**Welding arm for building metal parts from wire**

**Who needs it, and why**
- Public repair works (railways, dockyards, hydropower) need large spares whose castings are no longer sold.
- They want a six-axis arm that builds up a part, bead on bead, by wire-arc welding.
- They buy by tender, so standard interfaces and repair by their own fitters count.

**Targets**
- 40 kg on the tool flange at 2.55 m reach, measured to the wrist's centre.
- Payload moments on the last three axes: 132, 132 and 68 N m.
- Stand fully stretched with 40 kg for any length of time.
- Wire end within 1 mm of its path. Parts are milled afterwards.
- Swing of at least 320° about the vertical.
- At least 150°/s on the three main axes and 220°/s on the wrist axes.
- Welding at up to 400 A.
- Automatic torch cleaning between layers. The cleaning point moves less than 1 mm when a fitter leans on it with 500 N.
- After four months without power, work resumes without recalibration.
- Any joint can be freed by hand while the drives are off.

**Must fit**
- Build table 0.9 m high.
- Tools to ISO 9409-1-100-6-M8.
- 400 V supply. Cabinet and welding source belong to the cell.
- Forklift with forks 125 × 45 mm, up to 1,000 mm apart between centres.

**Limits**
- Floor space 1.2 × 2.0 m, with everything that stands beside the arm.
- 1,300 kg in all.
- Indoors, 5 to 40 °C, with spatter and fume.

**Volume, cost and maker**
- 500 a year, at a works cost below €45,000.
- The maker is a foundry with a machine shop. It can't grind gear teeth, and its largest mill takes work 1,500 × 700 mm and 700 mm high.

**Design reasoning**

## Where the shoulder has to be

The torch's wire end lies 628 mm beyond the wrist's centre, and the wire leans 39° to the flange's axis. With the wire upright over a 900 mm table, that centre is 900 + 628 × cos 39° − 5 = 1,383 mm above the floor. I put the arm on a 915 mm pedestal, which raises the shoulder to 1,410 mm. Reach at the table is then 175 + √(2,377² − 27²) = 2,552 mm, practically all of it. Bolted to the floor, the same arm would lose about 0.17 m.

The links are 1,095 mm and 1,270 mm long with a 175 mm elbow offset: 175 + 1,095 + √(1,270² + 175²) = 2,552 mm.

## Holding a stretched arm without end

The worst case is the arm stretched level. On estimated masses, axis 2 holds:

- payload: 40 × 9.81 × 2.51 m = 985 N m
- elbow, forearm, wrist, feeder and torch: 151 kg at 1.54 m = 2,280 N m
- lower arm with reducer parts: 110 kg at 0.41 m = 440 N m

That makes about 3,700 N m.

| Choice | Taken | Alternative, and why it loses |
|---|---|---|
| Axis 2 | Motor and reducer hold everything | A spring carrying half needs 1,850 / 0.2 m = 9 kN, must follow a 240° swing, and is one more part to wear |
| Lower arm | One-sided closed box | A fork needs a second bearing and wider castings, to save some 340 N m of torsion that the box carries easily: 3 × 340,000 / (650 × 9²) = 19 MPa even at its open slot, where the iron yields at 250 |
| Wrist motors | In the elbow | Two 4.2 kg motors moved 1.24 m forward add 102 N m to axis 3, which has none to spare |
| Wrist reduction | Gears cut in our shop | Three more bought reducers work against the cost aim |

| Axis | Needs, N m | Has, N m | Set by |
|---|---|---|---|
| 1 | acceleration only | 1,000 | reducer, 56:1 |
| 2 | 3,700 | 4,400 | 32 × 162 × 0.85 |
| 3 | 1,218 with the load at the flange's face | 1,225 | reducer; the motor gives 11 × 145 × 0.85 = 1,356 |
| 4 | 132 | 170 | 4.5 × 39.5 × 0.96 |
| 5 | 132 + 68 | 209 | 4.5 × 51.6 × 0.9 |
| 6 | 68 | 75 | mitre gears |

Axis 5 also carries axis 6's torque, because the mitre pair passes it on. At 175°/s, motor 2 turns at 4,725 of its 5,000 rpm. A higher ratio would cost speed and gain nothing, since the reducer itself is rated at 4,400 N m.

At 9,250 N m peak, each of the 18 M12 screws at the shoulder sees 9,250 / (0.11 × 18) = 4.7 kN, which friction carries: class 12.9 keeps at least 45 kN in each after tightening scatter, and 45 × 0.12 = 5.4 kN. From everything beyond axis 2, axis 1's bearings see 3,710 + 301 × 9.81 × 0.175 = about 4,230 N m of standing overturning moment. They are ordered for 6,850 N m in work.

## Two drives through one forearm

A tube and a shaft inside it run through the forearm. Spur pairs at the front bring them to two bevel pinions, 38 mm either side of the middle. One crown wheel tilts the wrist. The other turns a cross shaft, and a mitre pair takes that to the flange.

## Teeth that our shop can't grind

The gears are cut and case-hardened, and half of them keep unground flanks. An unground mesh needs backlash to absorb the distortion of hardening: 0.1 mm at the wrist motors' pinions, for instance. With every mesh like that, axis 5's play at the wire would be (0.1/75 + 0.08/100 + 0.1/451) × 628 = 1.5 mm in all. Axis 4's would be up to (0.14/86 + 0.1/346) × 628 = 1.2 mm, with the wrist bent at a right angle. Together that is up to √(0.75² + 0.6²) = 0.96 mm either way, which leaves almost nothing for the three main axes.

So a gear maker grinds the pairs that count most: the crown pair and the spur pair at the forearm's front, which now run with 0.05 mm, and the last spur pair of axis 4, with 0.06 mm. Axis 6 shares the bevel pinion and the offset gear with axis 5, so its own crown pair and front spur pair are ground too. That makes ten gears of twenty.

- Axis 5: (0.05/75 + 0.05/100 + 0.1/451) × 628 = 0.87 mm, or ±0.44 mm
- Axis 4: (0.06/86 + 0.1/346) × 628 = 0.62 mm, or ±0.31 mm
- Axes 1, 2 and 3: their reducers are ordered with at most 1 arcminute of play. At full reach the wire end lies up to 2.95, 2.82 and 1.75 m from these axes, which gives ±0.43, ±0.41 and ±0.25 mm. The unground spur pair ahead of reducer 1 adds 0.2 / (97 × 56) × 2,950 = 0.11 mm, or ±0.05 mm, which makes ±0.48 mm for axis 1

Together that is √(0.44² + 0.31² + 0.48² + 0.41² + 0.25²) = 0.87 mm either way. Motors that slide in their pilots, and shims behind the bevels, take some of it back. The wire end lies only 8 mm off axis 6, so play in that axis hardly shows. This spares us bought wrist gearing, but what remains counts against the 1 mm at the wire, even for parts that are milled afterwards.

## A pedestal too big for the mill

The welded column is 500 × 420 mm, of 12 mm plate, on a 1,000 × 1,340 mm floor plate. It doesn't fit the mill, so its top plate is milled loose, bedded on 12 mm of poured resin and screwed down. Every casting fits: the longest, the lower arm, measures 1.33 m. Two tubes on the floor plate take the forks. A hollow beam carries the torch cleaner; an open channel would twist too much under a leaning fitter.

## Cables inside, hoses outside

The motor harness rises through the hollow reducer of axis 1, whose bushes leave 50 mm. The 34 mm welding conduit won't fit beside the 24 mm harness, so it loops behind the base and climbs outside, where fitters can change it. It holds a 70 mm² water-cooled cable, gas, water and control lines.

## Materials and processes

| Pieces | Material | Process, and what it asks |
|---|---|---|
| Base, turning frame, lower arm, forearm, tilt body | ductile iron | sand cast and milled; 1.5° draft, 3 mm on machined faces |
| Elbow housing and covers, wrist housing | aluminium A356 | the same; light where the lever is long |
| Gears | 16MnCr5 | turned, teeth hobbed or milled, hardened; ten of the twenty then ground by a gear maker |
| Spindle, trunnions, tool flange | 42CrMo4 | turned, seats ground |
| Pedestal | S235 | cut plate and sawn tube, welded |
| Drive tube; drive shaft | S355; hardened shaft steel | sawn from stock |
| Dampers, pads | NBR | moulded |

At 500 a year, sand patterns suit these large cored shapes. Motors, reducers, bearings, feeder, torch and cleaner are bought.

## Building and servicing it

1. The pedestal is welded and its top plate bedded.
2. The arm is built apart, on a stand open below, from base to elbow.
3. Forearm, gear cover and gears are joined on a bench and slid into the elbow. The finished wrist follows.
4. The wrist motors, and then the elbow's own motor, go in through the elbow's side opening.
5. The harness is drawn in, the covers are closed and oil is filled. Then the arm is bolted to the pedestal.

The connector plate at the rear draws off 140 mm with its plugs in, and brings boards and battery with it.

## Check

| Target | Verdict |
|---|---|
| 2.55 m reach | Met: 2,552 mm |
| Wrist moments | Axis 4 met: 170 against 132 N m. Axes 5 and 6 not shown: 209 against 200 rests on an estimated efficiency and leaves out the wrist's own weight, and 75 against 68 rests on the mitre teeth. Both have to be worked out, and motor 5 or the mitre pair enlarged if they fall short |
| 40 kg, stretched without end | Missed when the load's centre lies 0.2 m in front of the flange, as 132 N m allows: axis 3 then needs about 1,300 N m and has 1,225. Even with the load at the flange's face it is at 99%, and the torch's hoses, which the sum leaves out, use up the rest. Axis 2 is at 84 to 86% |
| Wire within 1 mm | To be tested: the play of all axes comes to 0.87 mm at full reach, which leaves √(1 − 0.87²) = 0.49 mm for bending, warmth and control. Their shares must be calculated first; the stretched arm alone grows about 0.03 mm per degree |
| 320° swing | Met: 360° |
| 150 and 220°/s | Met: 175, and 250 or more |
| 400 A | Met: torch and cable rated 500 A |
| Cleaner within 1 mm | To be tested: the beam gives 0.3 mm, and the column wall adds to it, by an amount still to be worked out. Automatic cleaning is met: a pneumatic station stands 830 mm from axis 1, within reach |
| Four months unpowered | Met by calculation, with a fresh battery: 7,200 mAh / 2 mA = 3,600 h, or 150 days |
| Joints freed by hand | Met: six buttons, as long as the cabinet's 24 V is on. With no balancer the arm drops when axis 2 or 3 is freed, so it must be slung or propped first; a prop and a warning at the buttons aren't in the model yet |
| Table height | Met: 2,552 mm reach with the wire upright |
| Tool flange, 400 V | Met: six M8 on 100 mm, 63 mm pilot, 8 mm dowel; 400 V motors, 500 V socket |
| Forks | Met: openings 188 × 108 mm, 960 mm apart |
| Floor space | Met: 1.00 × 1.76 m on the floor; the hose loop hangs out over the rear edge |
| 1,300 kg | Met: 1,080 kg |
| Spatter, fume, 5 to 40 °C | To be tested: seals, sleeved lines and a copper shield serve it |
| €45,000 | Not costed. Gears cut in our shop, no balancer and the loose top plate serve it; grinding half of the gears adds to it. The sum is needed before release |

Two things must still change:

- Axis 3 is about 6% short with a full load whose centre lies 0.2 m in front of the flange. It needs a larger reducer, for 1,300 N m plus the pull of the hoses; that pull has to be worked out and motor 3 checked against it, and axis 2 carries the extra weight.
- The arm needs a prop, and the brake buttons a warning that it drops when axis 2 or 3 is freed.

Also still open:
- The harness's screened pairs twist about 180° / 0.33 m = 545° per metre at the end of the swing, close to their estimated limit of 570°. The cable's maker has to confirm that limit, or the free length in axis 1 must grow.
- The makers of reducers 1 and 2 and of motor 2 must still confirm their ratings, and those of all three reducers their play.

The model that follows still has the smaller reducer on axis 3. That holds up its release.

design.py (build123d, millimetres) builds the pieces and their assembly, and ends with product, the parts list, where each made piece names the folder of its shop programs. Its other words: bodies: what moves as one, the first standing still; joins: how the copies of a body hold; joints: a tree, each at 0 in the pose drawn; stops: copies that meet at the end of a range; loops: pins that close a linkage; couples: gears, screws, belts and cables; followers: pushed along until they touch; cables: drawn only; order: each copy with the way it comes from, and how far; show: about six seconds of the product at work; stands: false if it is held, hung or bolted down; mounted: what a wall, door or bench holds; pushed: stays until it is moved on; yearly: how many are made in a year; spec: the ratings, loads, sizes and flows of such a product; drives: what moves each axis; tools: tool points with their payload; harnesses: wires and cables with their ends, holds and runs, cut to length; tolerances: datums, sizes and fits that matter, by piece. Part 1 of 5:

FILE: design.py
"""Six-axis arm for wire-arc additive manufacturing, 40 kg at 2.55 m, with pedestal, wire feeder and torch.

Each link has its own frame: x forward, y to the arm's left, z up, with the lower arm upright and the forearm level.
A place across an axis is (y, z) for "X", (x, z) for "Y" and (x, y) for "Z". A corner is (u, v) or (u, v, radius).
"""
import math
from functools import cache
from typing import NamedTuple

from build123d import *


# ---------------------------------------------------------------- axes and pose
STAND_HEIGHT = 915
SHOULDER_X, SHOULDER_Z = 175, 495
ARM_LENGTH = 1095
ELBOW_OFFSET = 175
FOREARM_LENGTH = 1270
FLANGE_X = 135
POSE = (16, 11, 33, 0, 0, -36)
RANGES = ((-180, 180), (-90, 150), (-180, 75), (-400, 400), (-125, 120), (-400, 400))
SPEEDS = (175, 175, 175, 250, 250, 360)

BASE = Pos(0, 0, STAND_HEIGHT) * Rot(0, 0, -90)
FRAME = BASE * Rot(0, 0, POSE[0])
ARM = FRAME * Pos(SHOULDER_X, 0, SHOULDER_Z) * Rot(0, POSE[1], 0)
ELBOW = ARM * Pos(0, 0, ARM_LENGTH) * Rot(0, POSE[2], 0) * Pos(0, 0, ELBOW_OFFSET)
FOREARM = ELBOW * Rot(POSE[3], 0, 0)
WRIST = FOREARM * Pos(FOREARM_LENGTH, 0, 0)
TILT = WRIST * Rot(0, POSE[4], 0)
TOOL = TILT * Rot(POSE[5], 0, 0)
AXIS_2, AXIS_3, ARM_TOP = (SHOULDER_X, SHOULDER_Z), (0, -ELBOW_OFFSET), (0, ARM_LENGTH)

STOCK = 3  # left on cast faces that are machined
DRAFT = math.tan(math.radians(1.5))
LEAD_IN = 0.6
NOTCH = 5
DOWEL_IN, DOWEL_OUT = 10, 9  # depth of the hole that grips a dowel, and of the one that goes over it
NIP = 0.04  # comes off a bore that grips a bearing: P7
CORD, CORD_ROOM = 2, 1.5  # an O-ring between two faces, and the depth that squeezes it by a quarter
GASKET, GASKET_GAP = 1, 0.8  # as cut, and squeezed
DRILL_POINT = math.tan(math.radians(20))
PITCH = {3: 0.5, 4: 0.7, 5: 0.8, 6: 1, 8: 1.25, 10: 1.5, 12: 1.75, 16: 2, 20: 2.5}
CLEARANCE = {3: 3.4, 4: 4.5, 5: 5.5, 6: 6.6, 8: 9, 10: 11, 12: 13.5, 16: 18, 20: 22}
ACROSS = {"X": Plane.YZ, "Y": Plane.XZ, "Z": Plane.XY}
WAY = {"X": Vector(1, 0, 0), "Y": Vector(0, 1, 0), "Z": Vector(0, 0, 1)}
CENTRE = (0, 0)


# ---------------------------------------------------------------- sketches and features
def point(axis, level, at=CENTRE):
    u, v = at
    return Vector({"X": (level, u, v), "Y": (u, level, v), "Z": (u, v, level)}[axis])


def plane(axis, level, at=CENTRE):
    return Plane(point(axis, level, at), ACROSS[axis].x_dir, ACROSS[axis].z_dir)


def along(way, level=0, at=CENTRE, turn=0):
    """The place of a piece whose own z points along "+X", "-Y" and so on."""
    axis = way[1]
    return Plane(point(axis, level, at), ACROSS[axis].x_dir, WAY[axis] * int(way[0] + "1")).location * Rot(0, 0, turn)


def polar(radius, angle, about=CENTRE):
    return (about[0] + radius * math.cos(math.radians(angle)), about[1] + radius * math.sin(math.radians(angle)))


def bolt_circle(d, count, first=0, about=CENTRE):
    return [polar(d / 2, first + 360 * k / count, about) for k in range(count)]


def swung(corners, angle, to=CENTRE):
    return [(*polar(v, angle + 90, polar(u, angle, to)), *rest) for u, v, *rest in corners]


def oblong(u0, u1, v0, v1, radius=0):
    return [(u0, v0, radius), (u1, v0, radius), (u1, v1, radius), (u0, v1, radius)]


def four(u, v, about=CENTRE):
    return [(about[0] + a * u, about[1] + b * v) for a, b in ((1, 1), (-1, 1), (-1, -1), (1, -1))]


def belt(circles, inset=0):
    """The face inside tangents laid anticlockwise round circles (u, v, radius); a negative radius is a hollow corner."""
    circles = [((u, v), r - inset) for u, v, r in circles]
    pairs = list(zip(circles, circles[1:] + circles[:1]))
    normals = [math.degrees(math.atan2(b[1] - a[1], b[0] - a[0]) - math.acos((r - s) / math.dist(a, b))) for (a, r), (b, s) in pairs]
    edges = []
    for k, ((a, r), (b, s)) in enumerate(pairs):
        if r:
            sweep = (normals[k] - normals[k - 1]) % math.copysign(360, r)
            edges.append(Edge.make_three_point_arc(*(polar(r, normals[k - 1] + sweep * t, a) for t in (0, 0.5, 1))))
        ends = polar(r, normals[k], a), polar(s, normals[k], b)
        if math.dist(*ends) > 1e-6:
            edges.append(Edge.make_line(*ends))
    return Face(Wire(edges))


def outline(corners, inset=0):
    """A polygon with rounded corners, a slot (length, width, angle) or a circle of that diameter, drawn in by inset."""
    if isinstance(corners, tuple):
        length, width, angle = corners
        return belt([(*polar(side * (length - width) / 2, angle), width / 2) for side in (1, -1)], inset)
    if not isinstance(corners, list):
        return Face(Wire.make_circle(corners / 2 - inset))
    if sum(a[0] * b[1] - a[1] * b[0] for a, b in zip(corners, corners[1:] + corners[:1])) < 0:
        corners = corners[::-1]
    circles = []
    for before, here, after in zip(corners[-1:] + corners, corners, corners[1:] + corners[:1]):
        way_in, way_out = (math.atan2(b[1] - a[1], b[0] - a[0]) for a, b in ((before, here), (here, after)))
        turn = (way_out - way_in + math.pi) % math.tau - math.pi
        side = math.copysign(1, turn)
        radius = side * max(here[2] - side * inset, 1) if here[2:] and here[2] else 0
        circles.append((*polar((radius + inset) / math.cos(turn / 2), math.degrees(way_in + turn / 2) + 90, here), radius))
    return belt(circles)


def extruded(axis, corners, start, end, at=CENTRE, inset=0):
    return Solid.extrude(plane(axis, start, at) * outline(corners, inset), WAY[axis] * (end - start))


def revolved(axis, profile, at=CENTRE):
    """profile: corners (radius, level)."""
    origin, out = point(axis, 0, at), ACROSS[axis].x_dir
    return Solid.revolve(Plane(origin, out, out.cross(WAY[axis])) * outline(profile), 360, Axis(origin, WAY[axis]))


def lofted(axis, rows, at=CENTRE, shape=outline):
    """rows: (level, corners) or (level, corners, inset)."""
    return Solid.make_loft([(plane(axis, level, at) * shape(*section)).outer_wire() for level, *section in rows], ruled=True)


def drafted(axis, corners, parting, *ends, at=CENTRE, edge=0, shape=outline):
    """A body with draft from the parting to one end or two, their edges rounded."""
    rows = [(level, corners, abs(level - parting) * DRAFT) for level in sorted((parting, *ends))]
    body = lofted(axis, rows, at, shape)
    rims = [e for e in body.edges() if any(all(abs(WAY[axis].dot(e @ t) - end) < 1e-4 for t in (0, 0.5)) for end in ends)]
    return body.fillet(edge, rims) if edge else body


class Cut(NamedTuple):
    """A machined feature, open at top: face, pocket, seat (a bore that fits), spot, drill, tap, ream, or back (a face behind a wall)."""
    kind: str
    name: str
    axis: str
    top: float
    floor: float
    size: object  # a diameter or an outline
    at: list = (CENTRE,)
    island: object = 0
    pitch: float = 0


def tap_drill(cut):
    """Diameter and depth of the hole under a thread or a reamed hole."""
    pitch = cut.pitch or PITCH.get(cut.size)
    depth = abs(cut.top - cut.floor)
    return (cut.size - (0.2 if cut.size <= 13 else 0.25), depth + 2) if cut.kind == "ream" else (round(cut.size - pitch + 0.01, 1), depth + 3 * pitch)


def removed(cut):
    """The solids that a feature takes away."""
    if cut.kind in ("face", "pocket", "spot", "back"):
        shape = outline(cut.size).make_holes([outline(cut.island).outer_wire()]) if cut.island else outline(cut.size)
        return [Solid.extrude(plane(cut.axis, cut.top, at) * shape, WAY[cut.axis] * (cut.floor - cut.top)) for at in cut.at]
    r, depth, down = cut.size / 2, abs(cut.top - cut.floor), math.copysign(1, cut.floor - cut.top)
    wall = [(r + LEAD_IN, 0), (r, LEAD_IN), (r, depth)] if cut.kind in ("seat", "ream") else [(r, 0), (r, depth)]
    if cut.kind in ("tap", "ream"):
        d, deep = tap_drill(cut)
        wall += [(d / 2, depth), (d / 2, deep)]
    tip = wall[-1][1] + (0 if cut.kind == "seat" else wall[-1][0] * DRILL_POINT)
    return [revolved(cut.axis, [(q, cut.top + down * z) for q, z in [(0, 0), *wall, (0, tip)]], at) for at in cut.at]


def machine(cuts):
    add([solid for cut in cuts for solid in removed(cut)], mode=Mode.SUBTRACT)


def oil_port(axis, top, face, inside, at, across=24):
    """A port for a DIN 908 plug M16 x 1.5."""
    return [Cut("spot", "oil plug face", axis, top, face, across, at), Cut("tap", "oil port", axis, face, inside, 16, at, pitch=1.5)]


def small_port(axis, top, face, at):
    """A port for a DIN 908 plug M10 x 1."""
    return [Cut("spot", "small plug face", axis, top, face, 16, [at]), Cut("tap", "small port", axis, face, face + math.copysign(9, face - top), 10, [at], pitch=1)]


def dowel_hole(axis, face, depth, at, d=8):
    return Cut("ream", "dowel", axis, face, face + depth, d, [at])


def sync_notch(axis, top, floor, length, angle, at):
    """Two of these face each other across each joint; at its zero, one gauge blade enters both."""
    return Cut("pocket", "sync notch", axis, top, floor, (length, NOTCH, angle), [at])


def motor_seat(name, axis, face, floor, pilot, at):
    """A motor's pilot bore, with the recess for its O-ring."""
    step = face + math.copysign(CORD_ROOM, floor - face)
    return [Cut("pocket", f"{name} O-ring", axis, face, step, round(pilot) + 3 * CORD, [at]), Cut("seat", f"{name} pilot", axis, step, floor, pilot, [at])]


# Harness clamps: a place is (u, v, direction of the cable).
CLAMP_PITCH, CLAMP_LENGTH, CLAMP_WIDTH = 52, 68, 24


def clamp_holes(place):
    return [polar(side * CLAMP_PITCH / 2, place[2] + 90, place) for side in (1, -1)]


def clamp_pad(place, margin):
    return swung(oblong(-CLAMP_WIDTH / 2 - margin, CLAMP_WIDTH / 2 + margin, -CLAMP_LENGTH / 2 - margin, CLAMP_LENGTH / 2 + margin, margin + 5), place[2], place)


# Split cable glands: the hole behind one lets the harness's plugs through.
GLAND_SIDE, GLAND_HOLE, GLAND_SCREWS = 56, 46, four(22, 22)

# ---------------------------------------------------------------- base
BASE_PARTING, BASE_RIM, BASE_TOP, BASE_REAR = 28, 10, 160, -283
BASE_DRUM = [(0, BASE_RIM - STOCK), (212, BASE_RIM - STOCK), (214, BASE_PARTING), (211, 101, 8), (192, 130, 8), (112, 134, 20), (93, 146, 8), (92, BASE_TOP + STOCK), (0, BASE_TOP + STOCK)]
BASE_HOLLOW = [(0, 0), (164, 0), (164, 24), (201, 24, 5), (199, 88, 8), (184, 104, 8), (104, 108, 10), (86, 124), (35, 125), (35, 170), (0, 170)]
FOOT_ANGLES, FOOT_HEIGHT, FOOT_REACH = (0, 120, 240), 39, 275
FOOT = [(186, -70, 4), (FOOT_REACH, -42, 6), (FOOT_REACH, 42, 6), (186, 70, 4)]
FOOT_SEAT = FOOT_HEIGHT - 2
FOOT_HOLES = [polar(r, a) for a in FOOT_ANGLES for r in (216, 250)]
GUIDE_HOLES, GUIDE_DEPTH = FOOT_HOLES[3::2], 5
LIFTING_HOLES = [swung([(258, side * 31)], a)[0] for a in FOOT_ANGLES for side in (1, -1)]
RIB_ANGLES, RIB_TOP = [side * a for a in (24, 48, 72, 96) for side in (1, -1)], 143
BOX = oblong(BASE_REAR - STOCK, -110, -174, 174, 3)
BOX_TOP, BOX_MOUTH = 190, oblong(-148, 148, 36, 168, 14)
BOX_PAD = (-243, 93)
CARRIER_1_HOLES, CARRIER_1_DOWEL, CARRIER_1_SEAT = bolt_circle(140, 12, 15), (70, 0), 128
SLEEVE_SEAT = 151
BOTTOM_HOLES = bolt_circle(346, 6, 30)
REAR_HOLES = four(163, 50, (0, 102))
STOP_LUG, STOP_LUG_TOP = oblong(-208, -150, -11, 11, 3), 172
# A cast bulkhead shuts the connector box off from the drum, which is open to the cell through axis 1, and drains.
BOX_FLOOR, BULKHEAD, BULKHEAD_FACE, BULKHEAD_PAD = 26, (-182, -174), -184, oblong(-32, 66, 37, 99, 11)
BASE_GLAND, BASE_EARTH = (0, 68), (50, 68)  # on the bulkhead
SIDE_STUDS = [(-258, 178), (226, 63)]  # x and face of the round studs on each side; they lie on the parting


@cache
def base_skin():
    with BuildPart() as box:
        add(lofted("Z", [(BASE_RIM, BOX, 1), (BASE_PARTING, BOX), (178, oblong(BASE_REAR - STOCK, -110, -169, 169, 3)), (BOX_TOP + 2, oblong(BASE_REAR - STOCK, -110, -150, 150, 3))]))
        add(revolved("Z", [(0, 126), (168, 126), (200, 150, 10), (212, 200), (0, 200)]), mode=Mode.SUBTRACT)  # the stop pin's way
    with BuildPart() as skin:
        add(revolved("Z", BASE_DRUM))
        add(box.part)
        add(drafted("Z", STOP_LUG, 120, STOP_LUG_TOP))
        add([drafted("Z", swung(oblong(96, 191, -13, 13, 5), a), 120, RIB_TOP, edge=2) for a in RIB_ANGLES])
        add([drafted("Z", swung(FOOT, a), BASE_PARTING, -STOCK, FOOT_HEIGHT) for a in FOOT_ANGLES])
        add([lofted("Z", [(34, swung([(90, -88, 3), (243, -49, 5), (243, 49, 5), (90, 88, 3)], a)), (RIB_TOP, swung([(100, -38, 3), (181, -48, 5), (181, 48, 5), (100, 38, 3)], a))]) for a in FOOT_ANGLES])
        add([lofted("Z", [(FOOT_HEIGHT + 1, swung(oblong(186, 300, -29, 29, 14), a)), (200, swung(oblong(170, 300, -37, 37, 14), a))]) for a in FOOT_ANGLES], mode=Mode.SUBTRACT)
        add([extruded("Y", 20, side * (face - 16), side * face, (x, BASE_PARTING)) for x, face in SIDE_STUDS for side in (1, -1)])
    return skin.part


@cache
def base_room():
    with BuildPart() as room:
        add(revolved("Z", BASE_HOLLOW))
        add(extruded("Y", [(-260, BOX_FLOOR, 4), (-120, BOX_FLOOR), (-120, 100), (-180, 100, 10), (-210, 142, 10), (-219, 174, 4), (-260, 174, 4)], -154, 154))
        add(extruded("X", BOX_MOUTH, -250, BASE_REAR - 10))
        add([extruded("Z", swung(oblong(165, 300, -56, 56, 20), a), 12, 180) for a in FOOT_ANGLES], mode=Mode.SUBTRACT)
        add([extruded("X", oblong(-165, 165, 20, 112), *BULKHEAD), extruded("X", BULKHEAD_PAD, BULKHEAD_FACE - STOCK, BULKHEAD_FACE + 16, inset=1),
             extruded("X", 20, BULKHEAD_FACE, BULKHEAD_FACE + 22, BASE_EARTH)], mode=Mode.SUBTRACT)
        add(extruded("X", GLAND_HOLE, BULKHEAD_FACE - 10, BULKHEAD_FACE + 24, BASE_GLAND))
    return room.part


BASE_JIG = [Cut("drill", "lifting holes", "Z", FOOT_HEIGHT, -STOCK - 1, 10.5, LIFTING_HOLES)]
BULKHEAD_JIG = [Cut("tap", "gland screws", "X", BULKHEAD_FACE, BULKHEAD_FACE + 8, 4, swung(GLAND_SCREWS, 0, BASE_GLAND)), Cut("tap", "earth screw", "X", BULKHEAD_FACE, BULKHEAD_FACE + 13, 6, [BASE_EARTH])]
BASE_CUTS = [
    *[Cut("face", "foot", "Z", -STOCK - 1, 0, swung(oblong(176, 290, -85, 85, 27), a)) for a in FOOT_ANGLES],
    Cut("pocket", "bottom plate seat", "Z", BASE_RIM - STOCK - 1, BASE_RIM, 366),
    Cut("spot", "carrier screw seats", "Z", 118, CARRIER_1_SEAT, 21, CARRIER_1_HOLES),
    Cut("tap", "bottom plate screws", "Z", BASE_RIM, 26, 5, BOTTOM_HOLES),
    Cut("seat", "guide bush seats", "Z", 0, 12, 25, GUIDE_HOLES),
    Cut("face", "reducer face", "Z", BASE_TOP + STOCK + 1, BASE_TOP, 200),
    Cut("face", "pad seat", "Z", BOX_TOP + 3, BOX_TOP, oblong(-46, 40, -38, 38, 12), [BOX_PAD]),
    Cut("seat", "carrier pilot", "Z", BASE_TOP, SLEEVE_SEAT, 90),
    dowel_hole("Z", BASE_TOP, -DOWEL_IN, CARRIER_1_DOWEL),
    sync_notch("Z", RIB_TOP + 1, RIB_TOP - 3, 26, 0, (146, 0)),
    Cut("spot", "foot screw seats", "Z", FOOT_HEIGHT + 2, FOOT_SEAT, 32, FOOT_HOLES),
    Cut("drill", "foot holes", "Z", FOOT_SEAT, 10, CLEARANCE[16], GUIDE_HOLES),
    Cut("drill", "foot holes", "Z", 0, FOOT_HEIGHT + 2, CLEARANCE[16], [at for at in FOOT_HOLES if at not in GUIDE_HOLES]),
    Cut("drill", "carrier screws", "Z", CARRIER_1_SEAT, BASE_TOP + STOCK + 1, CLEARANCE[12], CARRIER_1_HOLES),
    Cut("tap", "holes for extra stops", "Z", RIB_TOP, 121, 12, [polar(170, a) for a in RIB_ANGLES[2:6]]),
    Cut("tap", "pad screw", "Z", BOX_TOP, 172, 6, [BOX_PAD]),
    Cut("tap", "equipment holes", "Z", BOX_TOP + 2, 181, 6, four(25, 138, (-245, 0))),
    Cut("face", "rear face", "X", BASE_REAR - 2 * STOCK - 1, BASE_REAR, oblong(-190, 190, -5, 208, 27)),
    Cut("tap", "rear cover screws", "X", BASE_REAR, BASE_REAR + 15, 6, REAR_HOLES),
    Cut("pocket", "bulkhead face", "X", BULKHEAD_FACE - STOCK - 1, BULKHEAD_FACE, BULKHEAD_PAD),
]


def casting(skin, room, cuts):
    with BuildPart() as piece:
        add(skin)
        add(room, mode=Mode.SUBTRACT)
        machine(cuts)
    return piece.part


def make_base():
    return casting(base_skin(), base_room(), BASE_JIG + BASE_CUTS + BULKHEAD_JIG)


REAR_FACE, REAR_SCREW_SEAT, VISOR_TIP = -365, -296, -401
REAR_JOINT, REAR_RIM = BASE_REAR - GASKET_GAP, [(-173, 14, 6), (173, 14, 6), (169, 178, 6), (152, 190, 6), (-152, 190, 6), (-169, 178, 6)]
PANEL_WINDOW = oblong(-138, 138, 46, 158, 10)
PANEL_HOLES = four(146, 48, (0, 102)) + four(50, 62, (0, 102))
REAR_COVER_CUTS = [
    Cut("face", "joint face", "X", REAR_JOINT + 2 * STOCK + 1, REAR_JOINT, oblong(-192, 192, -5, 208, 27)),
    Cut("drill", "screw holes", "X", REAR_JOINT, REAR_SCREW_SEAT - 1, CLEARANCE[6], REAR_HOLES),
    Cut("face", "panel face", "X", REAR_FACE - STOCK - 1, REAR_FACE, oblong(-180, 180, 15, 179, 11)),
    Cut("spot", "screw seats", "X", REAR_FACE, REAR_SCREW_SEAT, 14, REAR_HOLES),
    Cut("tap", "panel screws", "X", REAR_FACE, REAR_FACE + 11, 5, PANEL_HOLES),
]


@cache
def rear_cover_skin():
    hood = [(-166, 26, 8), (166, 26, 8), (166, 178, 6), (151, 189, 6), (-151, 189, 6), (-166, 178, 6)]
    with BuildPart() as visor:
        add(lofted("X", [(REAR_FACE + 5, oblong(-149, 149, 180, 186.5, 3)), (VISOR_TIP - 5, oblong(-147, 147, 181, 185.5, 2))]))
        add(extruded("Z", 1200, 160, 200, (VISOR_TIP + 600, 0)), mode=Mode.INTERSECT)
        add(extruded("Z", [(-3, -9), (6, 0, 2), (-3, 9)], 160, 200, (VISOR_TIP, 0)), mode=Mode.SUBTRACT)  # marks the middle plane
    with BuildPart() as skin:
        add(lofted("X", [(REAR_JOINT + STOCK, REAR_RIM), (BASE_REAR - 8, REAR_RIM, 0.5), (BASE_REAR - 14, hood), (REAR_FACE - STOCK, hood, 2)]))
        add(visor.part)
    return skin.part


@cache
def rear_cover_room():
    return lofted("X", [(BASE_REAR + 10, BOX_MOUTH, -4), (REAR_FACE + 28, BOX_MOUTH, -2), (REAR_FACE + 18, PANEL_WINDOW, -1), (REAR_FACE - 10, PANEL_WINDOW)])


def make_rear_cover():
    return casting(rear_cover_skin(), rear_cover_room(), REAR_COVER_CUTS)


# ---------------------------------------------------------------- turning frame
FRAME_FOOT, FRAME_FACE, FRAME_BACK = 181, -48, 38
FRAME_DRUM = [(0, FRAME_FOOT - STOCK), (137, FRAME_FOOT - STOCK), (138, 193), (143, 200, 10), (139, 270, 14), (116, 293, 25), (36, 310), (0, 311)]
UPRIGHT = [(*AXIS_2, 184), (-12, 462, 50), (-52, 290, 12), (128, 246, 12), (196, 290, 40)]
UPRIGHT_HOLLOW = [(-30, 320, 6), (62, 300, 6), (120, 298, 10), (122, 254, 8), (150, 254, 8), (152, 304, 8), (214, 304, 6), (214, 322, 6), (130, 328, 60), (52, 372, 120), (6, 456, 120), (-2, 508, 8), (-46, 474, 20)]
LIFTING_EYE = [(130, 650, 16), (24, 628, 36), (0, 545, 18)]
MOTOR_1, MOTOR_1_FACE, MOTOR_2_FACE = (-145, 0), 310, 77
CASE_1_HOLES, CASE_1_DOWEL = bolt_circle(228, 16, 11.25), (-114, 0)
CASE_2_HOLES, CASE_2_DOWEL, CASE_2_SEAT = bolt_circle(304, 18, 10, AXIS_2), polar(152, 280, AXIS_2), -18
MOTOR_1_HOLES, MOTOR_2_HOLES = bolt_circle(145, 4, 45, MOTOR_1), bolt_circle(200, 4, 45, AXIS_2)
LARGE_PILOT, MIDDLE_PILOT, SMALL_PILOT = 114.3, 110, 70
# The stop pin hangs on a pivot. The base's lug swings it to one end of its slot, so that it stops axis 1 two degrees past a half turn, either way.
STOP_PIN_AT, STOP_PIN_SEAT, STOP_SLOT, STOP_SWING = (175, 0), 240, (56, 29, 90), 19
STOP_PIVOT, PIVOT_SEAT, PIVOT_D, PIVOT_LENGTH = (0, 278), 204, 12, 50
HARNESS_WINDOW = [(-42, 308, 6), (42, 308, 6), (42, 380, 20), (10, 410, 20), (-42, 410, 20)]
HARNESS_MOUTH = [(-42, 308, 6), (42, 308, 6), (42, 394, 20), (14, 420, 20), (-42, 420, 20)]
FRAME_PAD = 146
FRAME_CLAMPS = {1: (-25, 246, 215), -1: (35, 246, 40)}  # left and right: where the harness passes, and its way there
FRAME_PLUGS = [polar(115, a, AXIS_2) for a in (90, 270)]
DRUM_PLUG = (45, 257)
# Axis 1 is filled through the drum's roof until the oil stands 24 mm under that face, half way up its gears.
FILL_PLUG, FILL_FACE = (-44, 74), 296
DRAINS = [((45, 194), 126), ((10, 194), -134)]  # place and face; their ways go on through the reducer's case
RING_NOTCHES, RING_LUG, RING_BOSS, RING_BOSS_FACE = (-23, 72), 92, polar(166, 135, AXIS_2), 62  # round the ring of axis 2
CLIP_ANGLES, CLIP_CIRCLE, CLIP_SEAT = (164, 196), 186, 244
CLIP_HOLES = [polar(CLIP_CIRCLE, a) for a in CLIP_ANGLES]


@cache
def frame_skin():
    with BuildPart() as skin:
        add(lofted("Y", [(FRAME_FACE, UPRIGHT, 4), (FRAME_FACE + 3, UPRIGHT, 1.5), (0, UPRIGHT), (26, UPRIGHT, 1), (34, UPRIGHT, 4), (FRAME_BACK, UPRIGHT, 10)], shape=belt))
        add(revolved("Z", FRAME_DRUM))
        add(revolved("Y", [(0, 30), (150, 30), (150, 37), (137, 40, 6), (135, 66, 10), (0, 66)], AXIS_2))
        add(drafted("Y", oblong(-92, 92, -92, 92, 22), 60, MOTOR_2_FACE + STOCK, at=AXIS_2))
        add(drafted("Y", [(-214, MOTOR_1_FACE + STOCK), (-214, 244, 16), (-110, 232), (-76, MOTOR_1_FACE + STOCK)], 0, -68, 68))
        add(drafted("Y", LIFTING_EYE, 0, -13, 13, edge=5, shape=belt))
        add(lofted("Y", [(y, [(3, 585, 5), (62, 648, 5), (3, 648, 18)], -abs(y) / 5) for y in (-14, 0, 14)]), mode=Mode.SUBTRACT)
        add(drafted("Y", [(110, 222, 6), (140, 222, 6), (150, STOP_PIN_SEAT - STOCK, 6), (204, STOP_PIN_SEAT - STOCK, 10), (240, 290, 10), (110, 310, 6)], 0, -42, 52, edge=4))
        # Lugs that the lower arm's dampers meet, three degrees past each end of the range.
        add(drafted("Y", [(*polar(176, 274, AXIS_2), 7), (*polar(244, 274, AXIS_2), 7), (148, 236, 7), (132, 306, 7)], -30, -108, edge=4))
        add(drafted("Y", [(*polar(180, 206, AXIS_2), 7), (*polar(258, 206, AXIS_2), 7), (-50, 352, 7), (26, 388, 7)], -30, -108, edge=4))
        add([drafted("Y", clamp_pad(place, 4), side * 90, side * (FRAME_PAD + 2)) for side, place in FRAME_CLAMPS.items()])
        add(drafted("Y", 34, 90, FRAME_PAD, at=DRUM_PLUG))
        add(drafted("Y", swung([(166, -44, 4), (195, -22, 12), (195, 22, 12), (166, 44, 4)], RING_LUG, AXIS_2), 0, FRAME_FACE + 4, FRAME_BACK - 2, edge=2))
        add(drafted("Y", 24, 30, RING_BOSS_FACE + 2, at=RING_BOSS))
        add([drafted("Y", swung(oblong(163, 205, -16, 16, 4), a, AXIS_2), FRAME_BACK + 4, 16) for a in RING_NOTCHES], mode=Mode.SUBTRACT)
    return skin.part


@cache
def frame_room():
    with BuildPart() as room:
        add(revolved("Z", [(0, 170), (102, 170), (102, 283, 3), (35, 283), (35, 330), (0, 330)]))
        add(revolved("Z", [(0, 252), (53, 252, 3), (53, 320), (0, 320)], MOTOR_1))
        add(lofted("Y", [(-28, HARNESS_WINDOW), (26, HARNESS_WINDOW), (42, HARNESS_MOUTH), (70, HARNESS_MOUTH)]))
        add(extruded("Y", UPRIGHT_HOLLOW, -33, 24))
        add(extruded("X", 24, 115, 156, STOP_PIVOT), mode=Mode.SUBTRACT)
        add(extruded("Y", [(-40, 309, 6), (40, 309, 6), (40, 380, 10), (-40, 346, 10)], -112, 0))
        add(revolved("Y", [(0, -56), (161, -56), (161, CASE_2_SEAT - STOCK), (135, CASE_2_SEAT - STOCK), (135, 12, 4), (126, 28, 8), (100, 30, 8), (78, 54, 8), (54, 54), (54, 88), (0, 88)], AXIS_2))
    return room.part


FRAME_JIG = [Cut("tap", "pivot thread", "X", PIVOT_SEAT - PIVOT_LENGTH, 135, 10, [STOP_PIVOT])]
FRAME_CUTS = [
    Cut("face", "reducer 1 face", "Z", FRAME_FOOT - 2 * STOCK - 1, FRAME_FOOT, 300),
    Cut("seat", "reducer 1 pilot", "Z", FRAME_FOOT, 240, 210),
    Cut("seat", "centre gear bearing", "Z", 283, 294.3, 100),  # H7: the outer ring is a push fit, and floats
    Cut("seat", "sleeve seal", "Z", 294.3, 303, 85),
    Cut("pocket", "stop pin face", "Z", 232, STOP_PIN_SEAT, (68, 42, 90), [STOP_PIN_AT]),
    Cut("pocket", "stop pin slot", "Z", STOP_PIN_SEAT, 296, STOP_SLOT, [STOP_PIN_AT]),
    Cut("spot", "pivot head", "X", 246, PIVOT_SEAT, 20, [STOP_PIVOT]),
    Cut("spot", "pivot shoulder", "X", PIVOT_SEAT, PIVOT_SEAT - PIVOT_LENGTH, PIVOT_D, [STOP_PIVOT]),
    Cut("spot", "clip seats", "Z", 234, CLIP_SEAT, 26, CLIP_HOLES),
    Cut("tap", "clip screws", "Z", CLIP_SEAT, CLIP_SEAT + 11, 5, CLIP_HOLES),
    Cut("tap", "reducer 1 screws", "Z", FRAME_FOOT, FRAME_FOOT + 20, 10, CASE_1_HOLES),
    dowel_hole("Z", FRAME_FOOT, DOWEL_IN, CASE_1_DOWEL),
    sync_notch("Z", FRAME_FOOT, FRAME_FOOT + 3, 16, 0, (134, 0)),
    Cut("pocket", "reducer 2 recess", "Y", FRAME_FACE - 1, CASE_2_SEAT, 328, [AXIS_2]),
    Cut("seat", "reducer 2 pilot", "Y", CASE_2_SEAT, 8, 276, [AXIS_2]),
    Cut("tap", "reducer 2 screws", "Y", CASE_2_SEAT, CASE_2_SEAT + 24, 12, CASE_2_HOLES),
    dowel_hole("Y", CASE_2_SEAT, DOWEL_IN, CASE_2_DOWEL),
    sync_notch("Y", FRAME_FACE - 1, FRAME_FACE + 7, 32, 90, polar(184, 90, AXIS_2)),
    *[cut for side, place in FRAME_CLAMPS.items() for cut in (
        Cut("face", "clamp pad", "Y", side * (FRAME_PAD + 3), side * FRAME_PAD, clamp_pad(place, 7)),
        Cut("tap", "clamp screws", "Y", side * FRAME_PAD, side * (FRAME_PAD - 12), 6, clamp_holes(place)))],
    Cut("face", "motor 2 face", "Y", MOTOR_2_FACE + STOCK + 1, MOTOR_2_FACE, oblong(-100, 100, -100, 100, 27), [AXIS_2]),
    *motor_seat("motor 2", "Y", MOTOR_2_FACE, 70, LARGE_PILOT, AXIS_2),
    Cut("tap", "motor 2 screws", "Y", MOTOR_2_FACE, MOTOR_2_FACE - 25, 12, MOTOR_2_HOLES),
    *oil_port("Y", 67, 63, 26, FRAME_PLUGS),
    *oil_port("Y", FRAME_PAD + 1, FRAME_PAD - 3, FRAME_PAD - 21, [DRUM_PLUG]),
    Cut("drill", "oil way", "Y", FRAME_PAD - 3, 84, 10, [DRUM_PLUG]),
    *[cut for at, face in DRAINS for cut in (*small_port("Y", math.copysign(FRAME_PAD, face), face, at), Cut("drill", "drain way", "Y", face, math.copysign(90, face), 6, [at]))],
    Cut("spot", "equipment boss", "Y", RING_BOSS_FACE + 3, RING_BOSS_FACE, 24, [RING_BOSS]),
    Cut("tap", "equipment hole", "Y", RING_BOSS_FACE, RING_BOSS_FACE - 16, 8, [RING_BOSS]),
    Cut("face", "motor 1 face", "Z", MOTOR_1_FACE + STOCK + 1, MOTOR_1_FACE, oblong(-78, 74, -76, 76, 11), [MOTOR_1]),
    *motor_seat("motor 1", "Z", MOTOR_1_FACE, 303, MIDDLE_PILOT, MOTOR_1),
    Cut("tap", "motor 1 screws", "Z", MOTOR_1_FACE, MOTOR_1_FACE - 16, 8, MOTOR_1_HOLES),
    *oil_port("Z", 304, FILL_FACE, 279, [FILL_PLUG]),
]


def make_turning_frame():
    return casting(frame_skin(), frame_room(), FRAME_CUTS + FRAME_JIG)


# ---------------------------------------------------------------- lower arm
ARM_PARTING, ARM_WALL = -180, 9
HUB_2_FACE, HUB_2_SEAT, HUB_3_FACE, HUB_3_SEAT = -114, -176, -165, -212
# height, half width, half width of the flat faces, outer face, inner face, depth of the inner bevel
ARM_ROWS = [(35, 137, 86, -232, -117, 6), (255, 129, 82, -232, -117, 6), (300, 128, 81, -233, -78, 30), (400, 124, 79, -238, -89, 30), (650, 114, 72, -259, -126, 28),
            (760, 110, 69, -264, -134, 26), (860, 106, 66, -264, -134, 26), (900, 104, 65, -264, -168, 6), (1010, 100, 63, -264, -168, 6), (1063, 98, 62, -259, -168, 6)]
HUB_2_HOLES = [polar(110, 172.5 + 15 * k) for k in range(14)] + [polar(110, 67.5 + 15 * k) for k in range(4)]
HUB_3_PATTERN = [polar(75, 90 + 17 * k) for k in range(-6, 7)] + [polar(75, 270 + 17 * (k + 0.5)) for k in range(-3, 3)]
HUB_3_HOLES = swung(HUB_3_PATTERN, 0, ARM_TOP)
HUB_2_DOWEL, HUB_3_DOWEL = polar(110, 135), polar(75, 210, ARM_TOP)
ARM_BOSSES = [(210, -238), (510, -254), (825, -270)]  # height and face of each pair
BOSS_PITCH = 110
ARM_CLAMPS = [((0, 166, 90), -238), ((0, 958, 58), -270)]
ARM_PAD, ARM_PAD_FACE = (-158, 327), 129
DAMPER_LENGTH, DAMPER_WIDTH, DAMPER_HEIGHT = 40, 28, 42
BUTTRESS_FACES = (-69, -116)
# seat, middle and radial direction of each damper
DAMPERS = [(-112, polar(214, 90 + side * 19), 90 + side * 19) for side in (1, -1)] + [(-162, polar(160, 270 + side * 24, ARM_TOP), 270 + side * 24) for side in (1, -1)]


def arm_section(half, flat, outer, inner, bevel):
    right = [(flat, outer, 16), (half - 3, outer + 33, 14), (half, ARM_PARTING), (half - (inner - bevel - ARM_PARTING) / 12, inner - bevel, bevel / 2), (flat, inner, 16)]
    return right + [(-x, *rest) for x, *rest in right[::-1]]


def arm_hollow(half, flat, outer, inner, bevel):
    """The core follows the ridge along the parting, which keeps the side walls as thin as the others."""
    shoulder = inner - bevel
    right = [(flat, outer, 16), (half - 3, outer + 33, 14), (half, min(ARM_PARTING, shoulder - 2 * ARM_WALL)), (half - (shoulder - ARM_PARTING) / 12, shoulder, 14), (flat, inner, 16)]
    return right + [(-x, *rest) for x, *rest in right[::-1]]


@cache
def lower_arm_skin():
    with BuildPart() as skin:
        add(lofted("Z", [(z, arm_section(*row)) for z, *row in ARM_ROWS]))
        add(drafted("Y", [(0, 0, 138), (126, 40, 10), (-126, 40, 10)], ARM_PARTING, HUB_2_FACE - 4, shape=belt))
        add(drafted("Y", [(0, ARM_LENGTH, 98), (-87, 1055, 10), (87, 1055, 10)], ARM_PARTING, HUB_3_SEAT - STOCK, HUB_3_FACE - 4, shape=belt))
        add(drafted("Y", 264, HUB_2_FACE - 12, HUB_2_FACE + STOCK))
        add(drafted("Y", 186, HUB_3_FACE - 12, HUB_3_FACE + STOCK, at=ARM_TOP))
        # The outer face runs on as a tongue inside each ring of screws.
        tongue = [(0, 0, 96), (71, 62, 24), (-71, 62, 24)]
        add(lofted("Y", [(ARM_PARTING + 1, tongue), (-214, tongue, 8), (-226, tongue, 13), (-231, tongue, 22)], shape=belt))
        tongue = [(0, ARM_LENGTH, 63), (-44, 1058, 18), (44, 1058, 18)]
        add(lofted("Y", [(HUB_3_SEAT, tongue), (-244, tongue, 4), (-254, tongue, 8), (-258, tongue, 16)], shape=belt))
        add([drafted("Y", 32, face + 14, face - 2, at=(side * BOSS_PITCH / 2, z)) for z, face in ARM_BOSSES for side in (1, -1)])
        add([drafted("Y", clamp_pad(place, 3), face + 10, face - 2) for place, face in ARM_CLAMPS])
        add(drafted("Y", oblong(110, ARM_PAD_FACE + STOCK, ARM_PAD[1] - 36, ARM_PAD[1] + 36, 4), ARM_PARTING, -193, -123))
        # Buttresses behind the dampers, and their seats.
        add(drafted("Y", [(-48, 196, 6), (48, 196, 6), (74, 272, 10), (40, 300, 10), (-40, 300, 10), (-74, 272, 10)], -122, BUTTRESS_FACES[0], edge=3))
        add(drafted("Y", [(-40, 968, 6), (40, 968, 6), (72, 893, 10), (40, 862, 10), (-40, 862, 10), (-72, 893, 10)], -172, BUTTRESS_FACES[1], edge=3))
        add([drafted("Y", swung(oblong(-24, 24, -18, 18, 5), way), seat - 10, seat + 2, at=at) for seat, at, way in DAMPERS])
    return skin.part


@cache
def lower_arm_room():
    with BuildPart() as room:
        add(lofted("Z", [(z, arm_hollow(*row), ARM_WALL) for z, *row in ARM_ROWS]))
        add(extruded("Z", oblong(-150, 150, -300, 0), 48, 1050), mode=Mode.INTERSECT)
        add([extruded("Y", 262, HUB_2_SEAT - STOCK, -60), extruded("Y", 186, HUB_3_SEAT - STOCK, -60, ARM_TOP)], mode=Mode.SUBTRACT)
        add([extruded("Y", 30, seat - 24, -60, at) for seat, at, _ in DAMPERS], mode=Mode.SUBTRACT)
        add(revolved("Y", [(0, -100), (87, -100), (87, -168, 6), (78, -184, 6), (72, -220, 12), (0, -220)]))
        add(revolved("Y", [(0, -150), (52, -150), (48, -246, 10), (0, -246)], ARM_TOP))
        # Windows over the screws, the long slot in the outer face and the core hole in the inner one.
        add(extruded("Y", [(-72, 80, 14), (0, 66, 60), (72, 80, 14), (72, 118, 14), (0, 138, 60), (-72, 118, 14)], HUB_2_SEAT - 6, -245))
        add(extruded("Y", [(-70, 1044, 12), (-52, 1014, 30), (0, 1003, 50), (52, 1014, 30), (70, 1044, 12), (0, 1078, 80)], HUB_3_SEAT - 6, -275))
        add(extruded("Y", oblong(-26, 26, 208, 438, 25), -215, -250))
        add(extruded("Y", oblong(-26, 26, 560, 640, 18), -150, -100))
    return room.part


# The casting is screwed down through the four upper equipment holes, which go on through the inner wall, and two behind the slot
LOWER_ARM_JIG = [Cut("drill", "tooling holes", "Y", BUTTRESS_FACES[0], -138, 8.5, [(13, 240), (-13, 240)])] + [
    Cut("drill", "tooling holes", "Y", top, top + depth, 6.5, [(BOSS_PITCH / 2, z), (-BOSS_PITCH / 2, z)])
    for (z, outer), inner in zip(ARM_BOSSES[1:], (-103, -132)) for top, depth in ((outer - 3, 24), (inner, -22))]
LOWER_ARM_CUTS = [
    Cut("face", "shoulder face", "Y", HUB_2_FACE + STOCK + 1, HUB_2_FACE, 280),
    Cut("face", "elbow face", "Y", HUB_3_FACE + STOCK + 1, HUB_3_FACE, 200, [ARM_TOP]),
    Cut("seat", "reducer 2 pilot", "Y", HUB_2_FACE, HUB_2_FACE - 8, 180),
    Cut("seat", "reducer 3 pilot", "Y", HUB_3_FACE, HUB_3_FACE - 7, 110, [ARM_TOP]),
    dowel_hole("Y", HUB_2_FACE, -DOWEL_IN, HUB_2_DOWEL),
    dowel_hole("Y", HUB_3_FACE, -DOWEL_IN, HUB_3_DOWEL),
    *[sync_notch("Y", face + 1, face - 3, 26, 90, (0, z)) for face, z in zip(BUTTRESS_FACES, (206, 958))],
    *[cut for seat, at, way in DAMPERS for cut in (
        Cut("pocket", "damper seat", "Y", seat + 52, seat, swung(oblong(-32, 32, -14.5, 14.5, 11), way), [at]),
        Cut("tap", "damper screw", "Y", seat, seat - 14, 8, [at]))],
    Cut("spot", "shoulder screw seats", "Y", HUB_2_SEAT - 8, HUB_2_SEAT, 21, HUB_2_HOLES),
    Cut("spot", "elbow screw seats", "Y", HUB_3_SEAT - 8, HUB_3_SEAT, 18, HUB_3_HOLES),
    Cut("drill", "shoulder screws", "Y", HUB_2_FACE, HUB_2_SEAT - 1, CLEARANCE[12], HUB_2_HOLES),
    Cut("drill", "elbow screws", "Y", HUB_3_FACE, HUB_3_SEAT - 1, CLEARANCE[10], HUB_3_HOLES),
    *[cut for z, face in ARM_BOSSES for pair in [[(BOSS_PITCH / 2, z), (-BOSS_PITCH / 2, z)]] for cut in (
        Cut("spot", "equipment bosses", "Y", face - 3, face, 34, pair),
        Cut("tap", "equipment holes", "Y", face, face + 18, 8, pair))],
    *[cut for place, face in ARM_CLAMPS for cut in (
        Cut("face", "clamp pad", "Y", face - 3, face, clamp_pad(place, 6)),
        Cut("tap", "clamp screws", "Y", face, face + 17, 6, clamp_holes(place)))],
    Cut("pocket", "pad seat", "Y", -196, -121, oblong(0, 26, -50, 50, 11), [(ARM_PAD_FACE, ARM_PAD[1])]),
    Cut("tap", "pad screw", "X", ARM_PAD_FACE, ARM_PAD_FACE - 18, 6, [ARM_PAD]),
]


def make_lower_arm():
    return casting(lower_arm_skin(), lower_arm_room(), LOWER_ARM_JIG + LOWER_ARM_CUTS)


# ---------------------------------------------------------------- elbow housing and its covers
HOUSING_WALL, HOUSING_FACE, HOUSING_SIDE, GEAR_FACE = 8, -92, 208, 175
HOUSING_ROWS = [(-88, 127, -282, -146), (-62, 154, -301, -177), (0, 157, -304, -181), (100, 153, -298, -178), (188, 142, -286, -173), (HOUSING_SIDE + STOCK, 117, -274, -161)]  # y, top, bottom, rear
GEAR_CASE = [(0, -143), (52, -134, 30), (205, -48, 14), (205, 112, 10), (184, 133, 10), (100, 143, 200), (0, 147), (-62, 144, 10), (-127, 66, 20), (-127, -72, 20), (-68, -124, 30)]
GEAR_COVER_HOLES, GEAR_COVER_SEAT = [(-60, 125), (20, 132), (108, 127), (192, 98), (190, -32), (108, -86), (22, -125), (-62, -109), (-113, -55), (-113, 55)], 195
GEAR_COVER_DOWELS, COVER_DOWEL = [(-116, 0), (194, -4)], 28  # long enough to guide the cover before a bearing meets its seat
MOTOR_3_FACE, WRIST_MOTOR_FACE, PARTITION = -25, 122, 134
COUNTERSHAFT_ANGLE = 33
COUNTERSHAFT = polar(100, COUNTERSHAFT_ANGLE)
PINION_ANGLES = {4: 0, 5: 100, 6: -20}  # from each wheel to its motor
WRIST_MOTORS = {4: (polar(65, PINION_ANGLES[4], COUNTERSHAFT), 0), 5: (polar(90, PINION_ANGLES[5]), 45), 6: (polar(86.25, PINION_ANGLES[6]), 0)}
WRIST_MOTOR_HOLES = [hole for at, turn in WRIST_MOTORS.values() for hole in bolt_circle(90, 4, 45 + turn, at)]
MOTOR_SLIDE = 0.2  # each way in its pilot, to set the play of its pinion
MOTOR_WAY = -30  # the height at which the wrist motors pass the side opening, whose rim has a notch there for their pinions
# Capped holes in the rear wall, in line with those screws, for a straight driver: the level of each cap
ACCESS_D, ACCESS_CAP, ACCESS_FACES = 16, 5, (-135, -141, -171, -167, -121, -135, -165, -144, -176, -179, -179, -176)
TOOLING_FACE, TOOLING_HOLES = HOUSING_ROWS[0][0], [(-105, -50), (50, -25), (-20, 65)]  # the casting is bolted down through these, which are then capped
CASE_3_HOLES, MOTOR_3_HOLES = bolt_circle(204, 16, 11.25, AXIS_3), bolt_circle(145, 4, 45, AXIS_3)
CASE_3_DOWEL = polar(102, 90, AXIS_3)
SIDE_COVER_HOLES = [(100, 98), (-10, 106), (-104, 96), (-149, 0), (-129, -110), (-84, -240), (0, -264), (104, -250), (108, -106), (108, 5)]

SIDE_BOSSES, ROOF_HOLES, ROOF_SEAT = [(-65, 96), (65, 96), (-65, 16)], [(-60, 110), (60, 110)], 148
ENTRY, ENTRY_FACE, GLAND = (68, -200), 146, (34, -200)
ENTRY_HOLES = four(70, 29, ENTRY)
ELBOW_PLUG, ELBOW_PLUG_FACE = (-57, -195), 127
SIDE_PLUGS = [(149, 82), (149, 18)]
LUG_RECESS, LUG_RECESS_ENDS = swung([(146, -28, 7), (176, -34, 7), (176, 34, 7), (146, 28, 7)], 38, AXIS_3), (-144, -118)  # in the dampers' lug: its outline, its mouth and its floor


def housing_section(top, bottom, rear):
    back = rear + 181
    front = 136 - back / 3
    return [(front - 12, bottom, 25), (front, -135, 60), (front, -60, 10), (170 - back / 3, -30, 10), (170 - back / 3, top - 8, 3), (30, top + 1, 400), (rear + 62, top - 1, 45),
            (rear, 20, 40), (rear, -80, 15), (rear + 24 - back / 4, -112, 30), (-98 + back / 2, bottom, 25)]


def housing_hollow(top, bottom, rear):
    section = housing_section(top, bottom, rear)
    front = WRIST_MOTOR_FACE - STOCK + HOUSING_WALL
    return [(front - 14, bottom, 25), (front - 2, -135, 60), (front, top - 5, 12), *section[5:]]


HOUSING_RIM = [(118, -274, 25), (120, 110, 12), (30, 118, 400), (-99, 116, 45), (-161, 20, 40), (-161, -80, 15), (-142, -112, 30), (-88, -274, 25)]


@cache
def elbow_housing_skin():
    with BuildPart() as skin:
        add(lofted("Y", [(y, housing_section(*row)) for y, *row in HOUSING_ROWS]))
        add(lofted("X", [(98, [(max(y, -84), *rest) for y, *rest in GEAR_CASE]), (126, GEAR_CASE), (GEAR_FACE + STOCK, GEAR_CASE)]))
        add(drafted("Y", 236, -60, HOUSING_FACE - STOCK, at=AXIS_3))
        add(drafted("Y", [(*polar(135, 57, AXIS_3), 7), (*polar(188, 57, AXIS_3), 7), (146, -17, 7), (168, -65, 7), (*polar(174, 18, AXIS_3), 7), (*polar(135, 18, AXIS_3), 7)], -50, -143, edge=3))  # the dampers' lug
        add(drafted("Y", LUG_RECESS, *LUG_RECESS_ENDS), mode=Mode.SUBTRACT)  # and the recess between its ribs
        add([drafted("Y", 30, -80, HOUSING_FACE - 2, at=at) for at in SIDE_BOSSES])
        add(drafted("X", oblong(-84, 84, -42, 42, 14), 116, ENTRY_FACE + STOCK, at=ENTRY))
    return skin.part


@cache
def elbow_housing_room():
    with BuildPart() as gears:
        add(extruded("X", GEAR_CASE, PARTITION, GEAR_FACE + 10, inset=HOUSING_WALL))
        add([extruded("X", 20, PARTITION, GEAR_FACE + 10, at) for at in GEAR_COVER_HOLES + GEAR_COVER_DOWELS], mode=Mode.SUBTRACT)
        add([extruded("X", 44, PARTITION, PARTITION + 5, COUNTERSHAFT)] + [extruded("X", 14, PARTITION, PARTITION + 5, at) for at in WRIST_MOTOR_HOLES], mode=Mode.SUBTRACT)
        add(extruded("Y", LUG_RECESS, LUG_RECESS_ENDS[0], LUG_RECESS_ENDS[1] + HOUSING_WALL, inset=-HOUSING_WALL), mode=Mode.SUBTRACT)  # the wall goes on behind the lug's recess, and keeps the oil in
    with BuildPart() as room:
        add(lofted("Y", [(y, housing_hollow(*row[1:]), HOUSING_WALL) for y, row in zip((-80, -58, 0, 100, 178), HOUSING_ROWS)] + [(190, housing_hollow(130, -280, -167), HOUSING_WALL)]))
        add([extruded("Y", HOUSING_RIM, 170, HOUSING_SIDE + 10, inset=20), extruded("Y", oblong(85, 110, MOTOR_WAY - 15, MOTOR_WAY + 15, 5), 170, HOUSING_SIDE + 10)])
        add(revolved("Y", [(0, -90), (116, -90), (114, -50, 10), (98, MOTOR_3_FACE + STOCK, 4), (0, MOTOR_3_FACE + STOCK)], AXIS_3), mode=Mode.SUBTRACT)
        add([extruded("Z", 28, 124, 160, at) for at in ROOF_HOLES] + [extruded("Y", 26, -90, -68, at) for at in SIDE_BOSSES], mode=Mode.SUBTRACT)
        add(extruded("X", 30, 95, ELBOW_PLUG_FACE, ELBOW_PLUG), mode=Mode.SUBTRACT)
        add([extruded("X", ACCESS_D + 8, face - 20, face + ACCESS_CAP + 1, at) for at, face in zip(WRIST_MOTOR_HOLES, ACCESS_FACES)], mode=Mode.SUBTRACT)
        add(revolved("Y", [(0, -104), (90, -104), (88, -46, 4), (52, -44), (52, -10), (0, -10)], AXIS_3))
        add([extruded("Y", 18, -50, -40, at) for at in MOTOR_3_HOLES], mode=Mode.SUBTRACT)
        add([extruded("X", 66, 100, PARTITION + 2, at) for at, _ in WRIST_MOTORS.values()])
        add(drafted("X", oblong(-64, 64, -27, 27, 6), ENTRY_FACE + 10, 100, at=ENTRY))
        add(lofted("X", [(102, swung(oblong(-80, 80, -44, 44, 8), 0, ENTRY)), (140, swung(oblong(-55, 55, -19, 19, 8), 0, ENTRY))]))  # a flare cores out the heavy corners of the entry's pad
        add(gears.part)
    return room.part


ELBOW_HOUSING_JIG = [Cut("tap", "motor 3 screws", "Y", MOTOR_3_FACE, MOTOR_3_FACE - 16, 8, MOTOR_3_HOLES), Cut("tap", "wrist motor screws", "X", PARTITION + 5, WRIST_MOTOR_FACE - 3, 6, WRIST_MOTOR_HOLES),
                     *[Cut("drill", "access holes", "X", face - 14, face + 18, ACCESS_D, [at]) for at, face in zip(WRIST_MOTOR_HOLES, ACCESS_FACES)],
                     Cut("drill", "tooling holes", "Y", TOOLING_FACE, TOOLING_FACE + HOUSING_WALL + 2, ACCESS_D, TOOLING_HOLES)]
ELBOW_HOUSING_CUTS = [
    Cut("face", "side cover face", "Y", HOUSING_SIDE + 2 * STOCK + 1, HOUSING_SIDE, oblong(-180, 185, -295, 140, 27)),
    Cut("tap", "side cover screws", "Y", HOUSING_SIDE, HOUSING_SIDE - 13, 6, SIDE_COVER_HOLES),
    Cut("tap", "oil ports", "Y", HOUSING_SIDE, HOUSING_SIDE - 16, 16, SIDE_PLUGS, pitch=1.5),
    Cut("pocket", "reducer 3 face", "Y", -128, HOUSING_FACE, 240, [AXIS_3]),
    Cut("seat", "reducer 3 pilot", "Y", HOUSING_FACE, -72, 186, [AXIS_3]),
    Cut("pocket", "motor 3 pilot", "Y", -47, MOTOR_3_FACE + STOCK + 1, MIDDLE_PILOT, [AXIS_3]),
    Cut("back", "motor 3 face", "Y", MOTOR_3_FACE, MOTOR_3_FACE + 6, 174, [AXIS_3], island=MIDDLE_PILOT),
    Cut("back", "motor 3 O-ring", "Y", MOTOR_3_FACE - CORD_ROOM, MOTOR_3_FACE - CORD_ROOM + 6, MIDDLE_PILOT + 3 * CORD, [AXIS_3], island=MIDDLE_PILOT),
    Cut("tap", "reducer 3 screws", "Y", HOUSING_FACE, HOUSING_FACE + 22, 8, CASE_3_HOLES),
    dowel_hole("Y", HOUSING_FACE, DOWEL_IN, CASE_3_DOWEL),
    sync_notch("Y", HOUSING_FACE, HOUSING_FACE + 3, 14, 90, polar(116, 270, AXIS_3)),
    Cut("spot", "equipment bosses", "Y", HOUSING_FACE - 3, HOUSING_FACE, 32, SIDE_BOSSES),
    Cut("tap", "equipment holes", "Y", HOUSING_FACE, HOUSING_FACE + 16, 8, SIDE_BOSSES),
    Cut("face", "gear cover face", "X", GEAR_FACE + 2 * STOCK + 1, GEAR_FACE, oblong(-145, 222, -158, 165, 27)),
    Cut("face", "entry plate face", "X", ENTRY_FACE + STOCK + 1, ENTRY_FACE, oblong(-90, 90, -46, 46, 11), [ENTRY]),
    Cut("pocket", "wrist motor pilots", "X", PARTITION + 1, 116, SMALL_PILOT + 2 * MOTOR_SLIDE, [at for at, _ in WRIST_MOTORS.values()]),
    Cut("back", "wrist motor faces", "X", WRIST_MOTOR_FACE, WRIST_MOTOR_FACE - 6, 108, [at for at, _ in WRIST_MOTORS.values()], island=SMALL_PILOT),
    Cut("back", "wrist motor O-rings", "X", WRIST_MOTOR_FACE + CORD_ROOM, WRIST_MOTOR_FACE + CORD_ROOM - 6, SMALL_PILOT + 3 * CORD, [at for at, _ in WRIST_MOTORS.values()], island=SMALL_PILOT),
    Cut("spot", "countershaft boss", "X", PARTITION + 6, 137, 46, [COUNTERSHAFT]),
    Cut("seat", "countershaft bearing", "X", 137, 128, 32, [COUNTERSHAFT]),
    Cut("spot", "bearing relief", "X", 128, 126, 26, [COUNTERSHAFT]),
    Cut("spot", "room for the hub", "X", PARTITION + 1, 126, 32),
    *oil_port("X", 137, ELBOW_PLUG_FACE, ELBOW_PLUG_FACE - 14, [ELBOW_PLUG]),
    Cut("drill", "oil way", "X", ELBOW_PLUG_FACE, 80, 10, [ELBOW_PLUG]),
    Cut("tap", "gear cover screws", "X", GEAR_FACE, GEAR_FACE - 22, 8, GEAR_COVER_HOLES),
    Cut("ream", "gear cover dowels", "X", GEAR_FACE, GEAR_FACE - DOWEL_IN, 8, GEAR_COVER_DOWELS),
    Cut("tap", "entry plate screws", "X", ENTRY_FACE, ENTRY_FACE - 11, 5, ENTRY_HOLES),
    Cut("spot", "roof seats", "Z", 157, ROOF_SEAT, 24, ROOF_HOLES),
    Cut("tap", "roof holes", "Z", ROOF_SEAT, ROOF_SEAT - 16, 8, ROOF_HOLES),
]


def make_elbow_housing():
    return casting(elbow_housing_skin(), elbow_housing_room(), ELBOW_HOUSING_CUTS + ELBOW_HOUSING_JIG)


SIDE_COVER_SEAT, SIDE_COVER_FLAT, SIDE_COVER_TOP = 214, 217, 249
BULGE_FOOT = [(114, -270, 25), (116, -24, 14), (-156, -24, 14), (-156, -79, 15), (-131, -111, 30), (-78, -270, 25)]
BULGE_CROWN = [(100, -236, 25), (102, -64, 14), (-138, -64, 10), (-138, -84, 12), (-120, -111, 30), (-78, -236, 25)]
SIDE_COVER_CUTS = [
    Cut("face", "joint face", "Y", HOUSING_SIDE - 2 * STOCK - 1, HOUSING_SIDE, oblong(-180, 140, -295, 138, 27)),
    Cut("drill", "screw holes", "Y", HOUSING_SIDE, SIDE_COVER_FLAT + 1, CLEARANCE[6], SIDE_COVER_HOLES),
    Cut("spot", "screw seats", "Y", SIDE_COVER_TOP + 1, SIDE_COVER_SEAT, 18, SIDE_COVER_HOLES),
]


@cache
def side_cover_skin():
    with BuildPart() as skin:
        add(lofted("Y", [(HOUSING_SIDE - STOCK, HOUSING_RIM), (SIDE_COVER_SEAT, HOUSING_RIM, 0.5), (SIDE_COVER_FLAT, HOUSING_RIM, 3)]))
        add(lofted("Y", [(SIDE_COVER_FLAT - 1, BULGE_FOOT), (SIDE_COVER_TOP - 4, BULGE_CROWN, -5), (SIDE_COVER_TOP, BULGE_CROWN, 3)]))
    return skin.part


@cache
def side_cover_room():
    with BuildPart() as room:
        add(lofted("Y", [(HOUSING_SIDE - 6, [(92, -246, 20), (94, -40, 14), (-127, -40, 10), (-66, -246, 20)]), (SIDE_COVER_TOP - 5, [(88, -230, 20), (90, -70, 14), (-116, -70, 10), (-66, -230, 20)])]))
        add(lofted("Y", [(HOUSING_SIDE - 6, HOUSING_RIM, 20), (SIDE_COVER_FLAT - 5, HOUSING_RIM, 23)]))
    return room.part


def make_side_cover():
    return casting(side_cover_skin(), side_cover_room(), SIDE_COVER_CUTS)


NOSE_END, MAIN_SEATS = 330, (234, 287)
GEAR_COVER_CROWN = [(0, -103), (40, -95, 60), (164, -22, 20), (164, 72, 14), (146, 90, 14), (90, 97, 200), (0, 103), (-48, 91, 50), (-100, 42, 60), (-100, -42, 60), (-48, -91, 50)]
GEAR_COVER_PLUGS, GEAR_PLUG_FACE = [(-35, 124), (72, 112), (140, 109)], 222  # with the elbow swung over backward they lie lowest, and drain the gear case
GUIDE_POST, GUIDE_POST_FACE = (-22, -118), 262  # carries the harness bracket
GUIDE_POST_HOLES = [(GUIDE_POST[0] + y, GUIDE_POST[1]) for y in (-11, 11)]
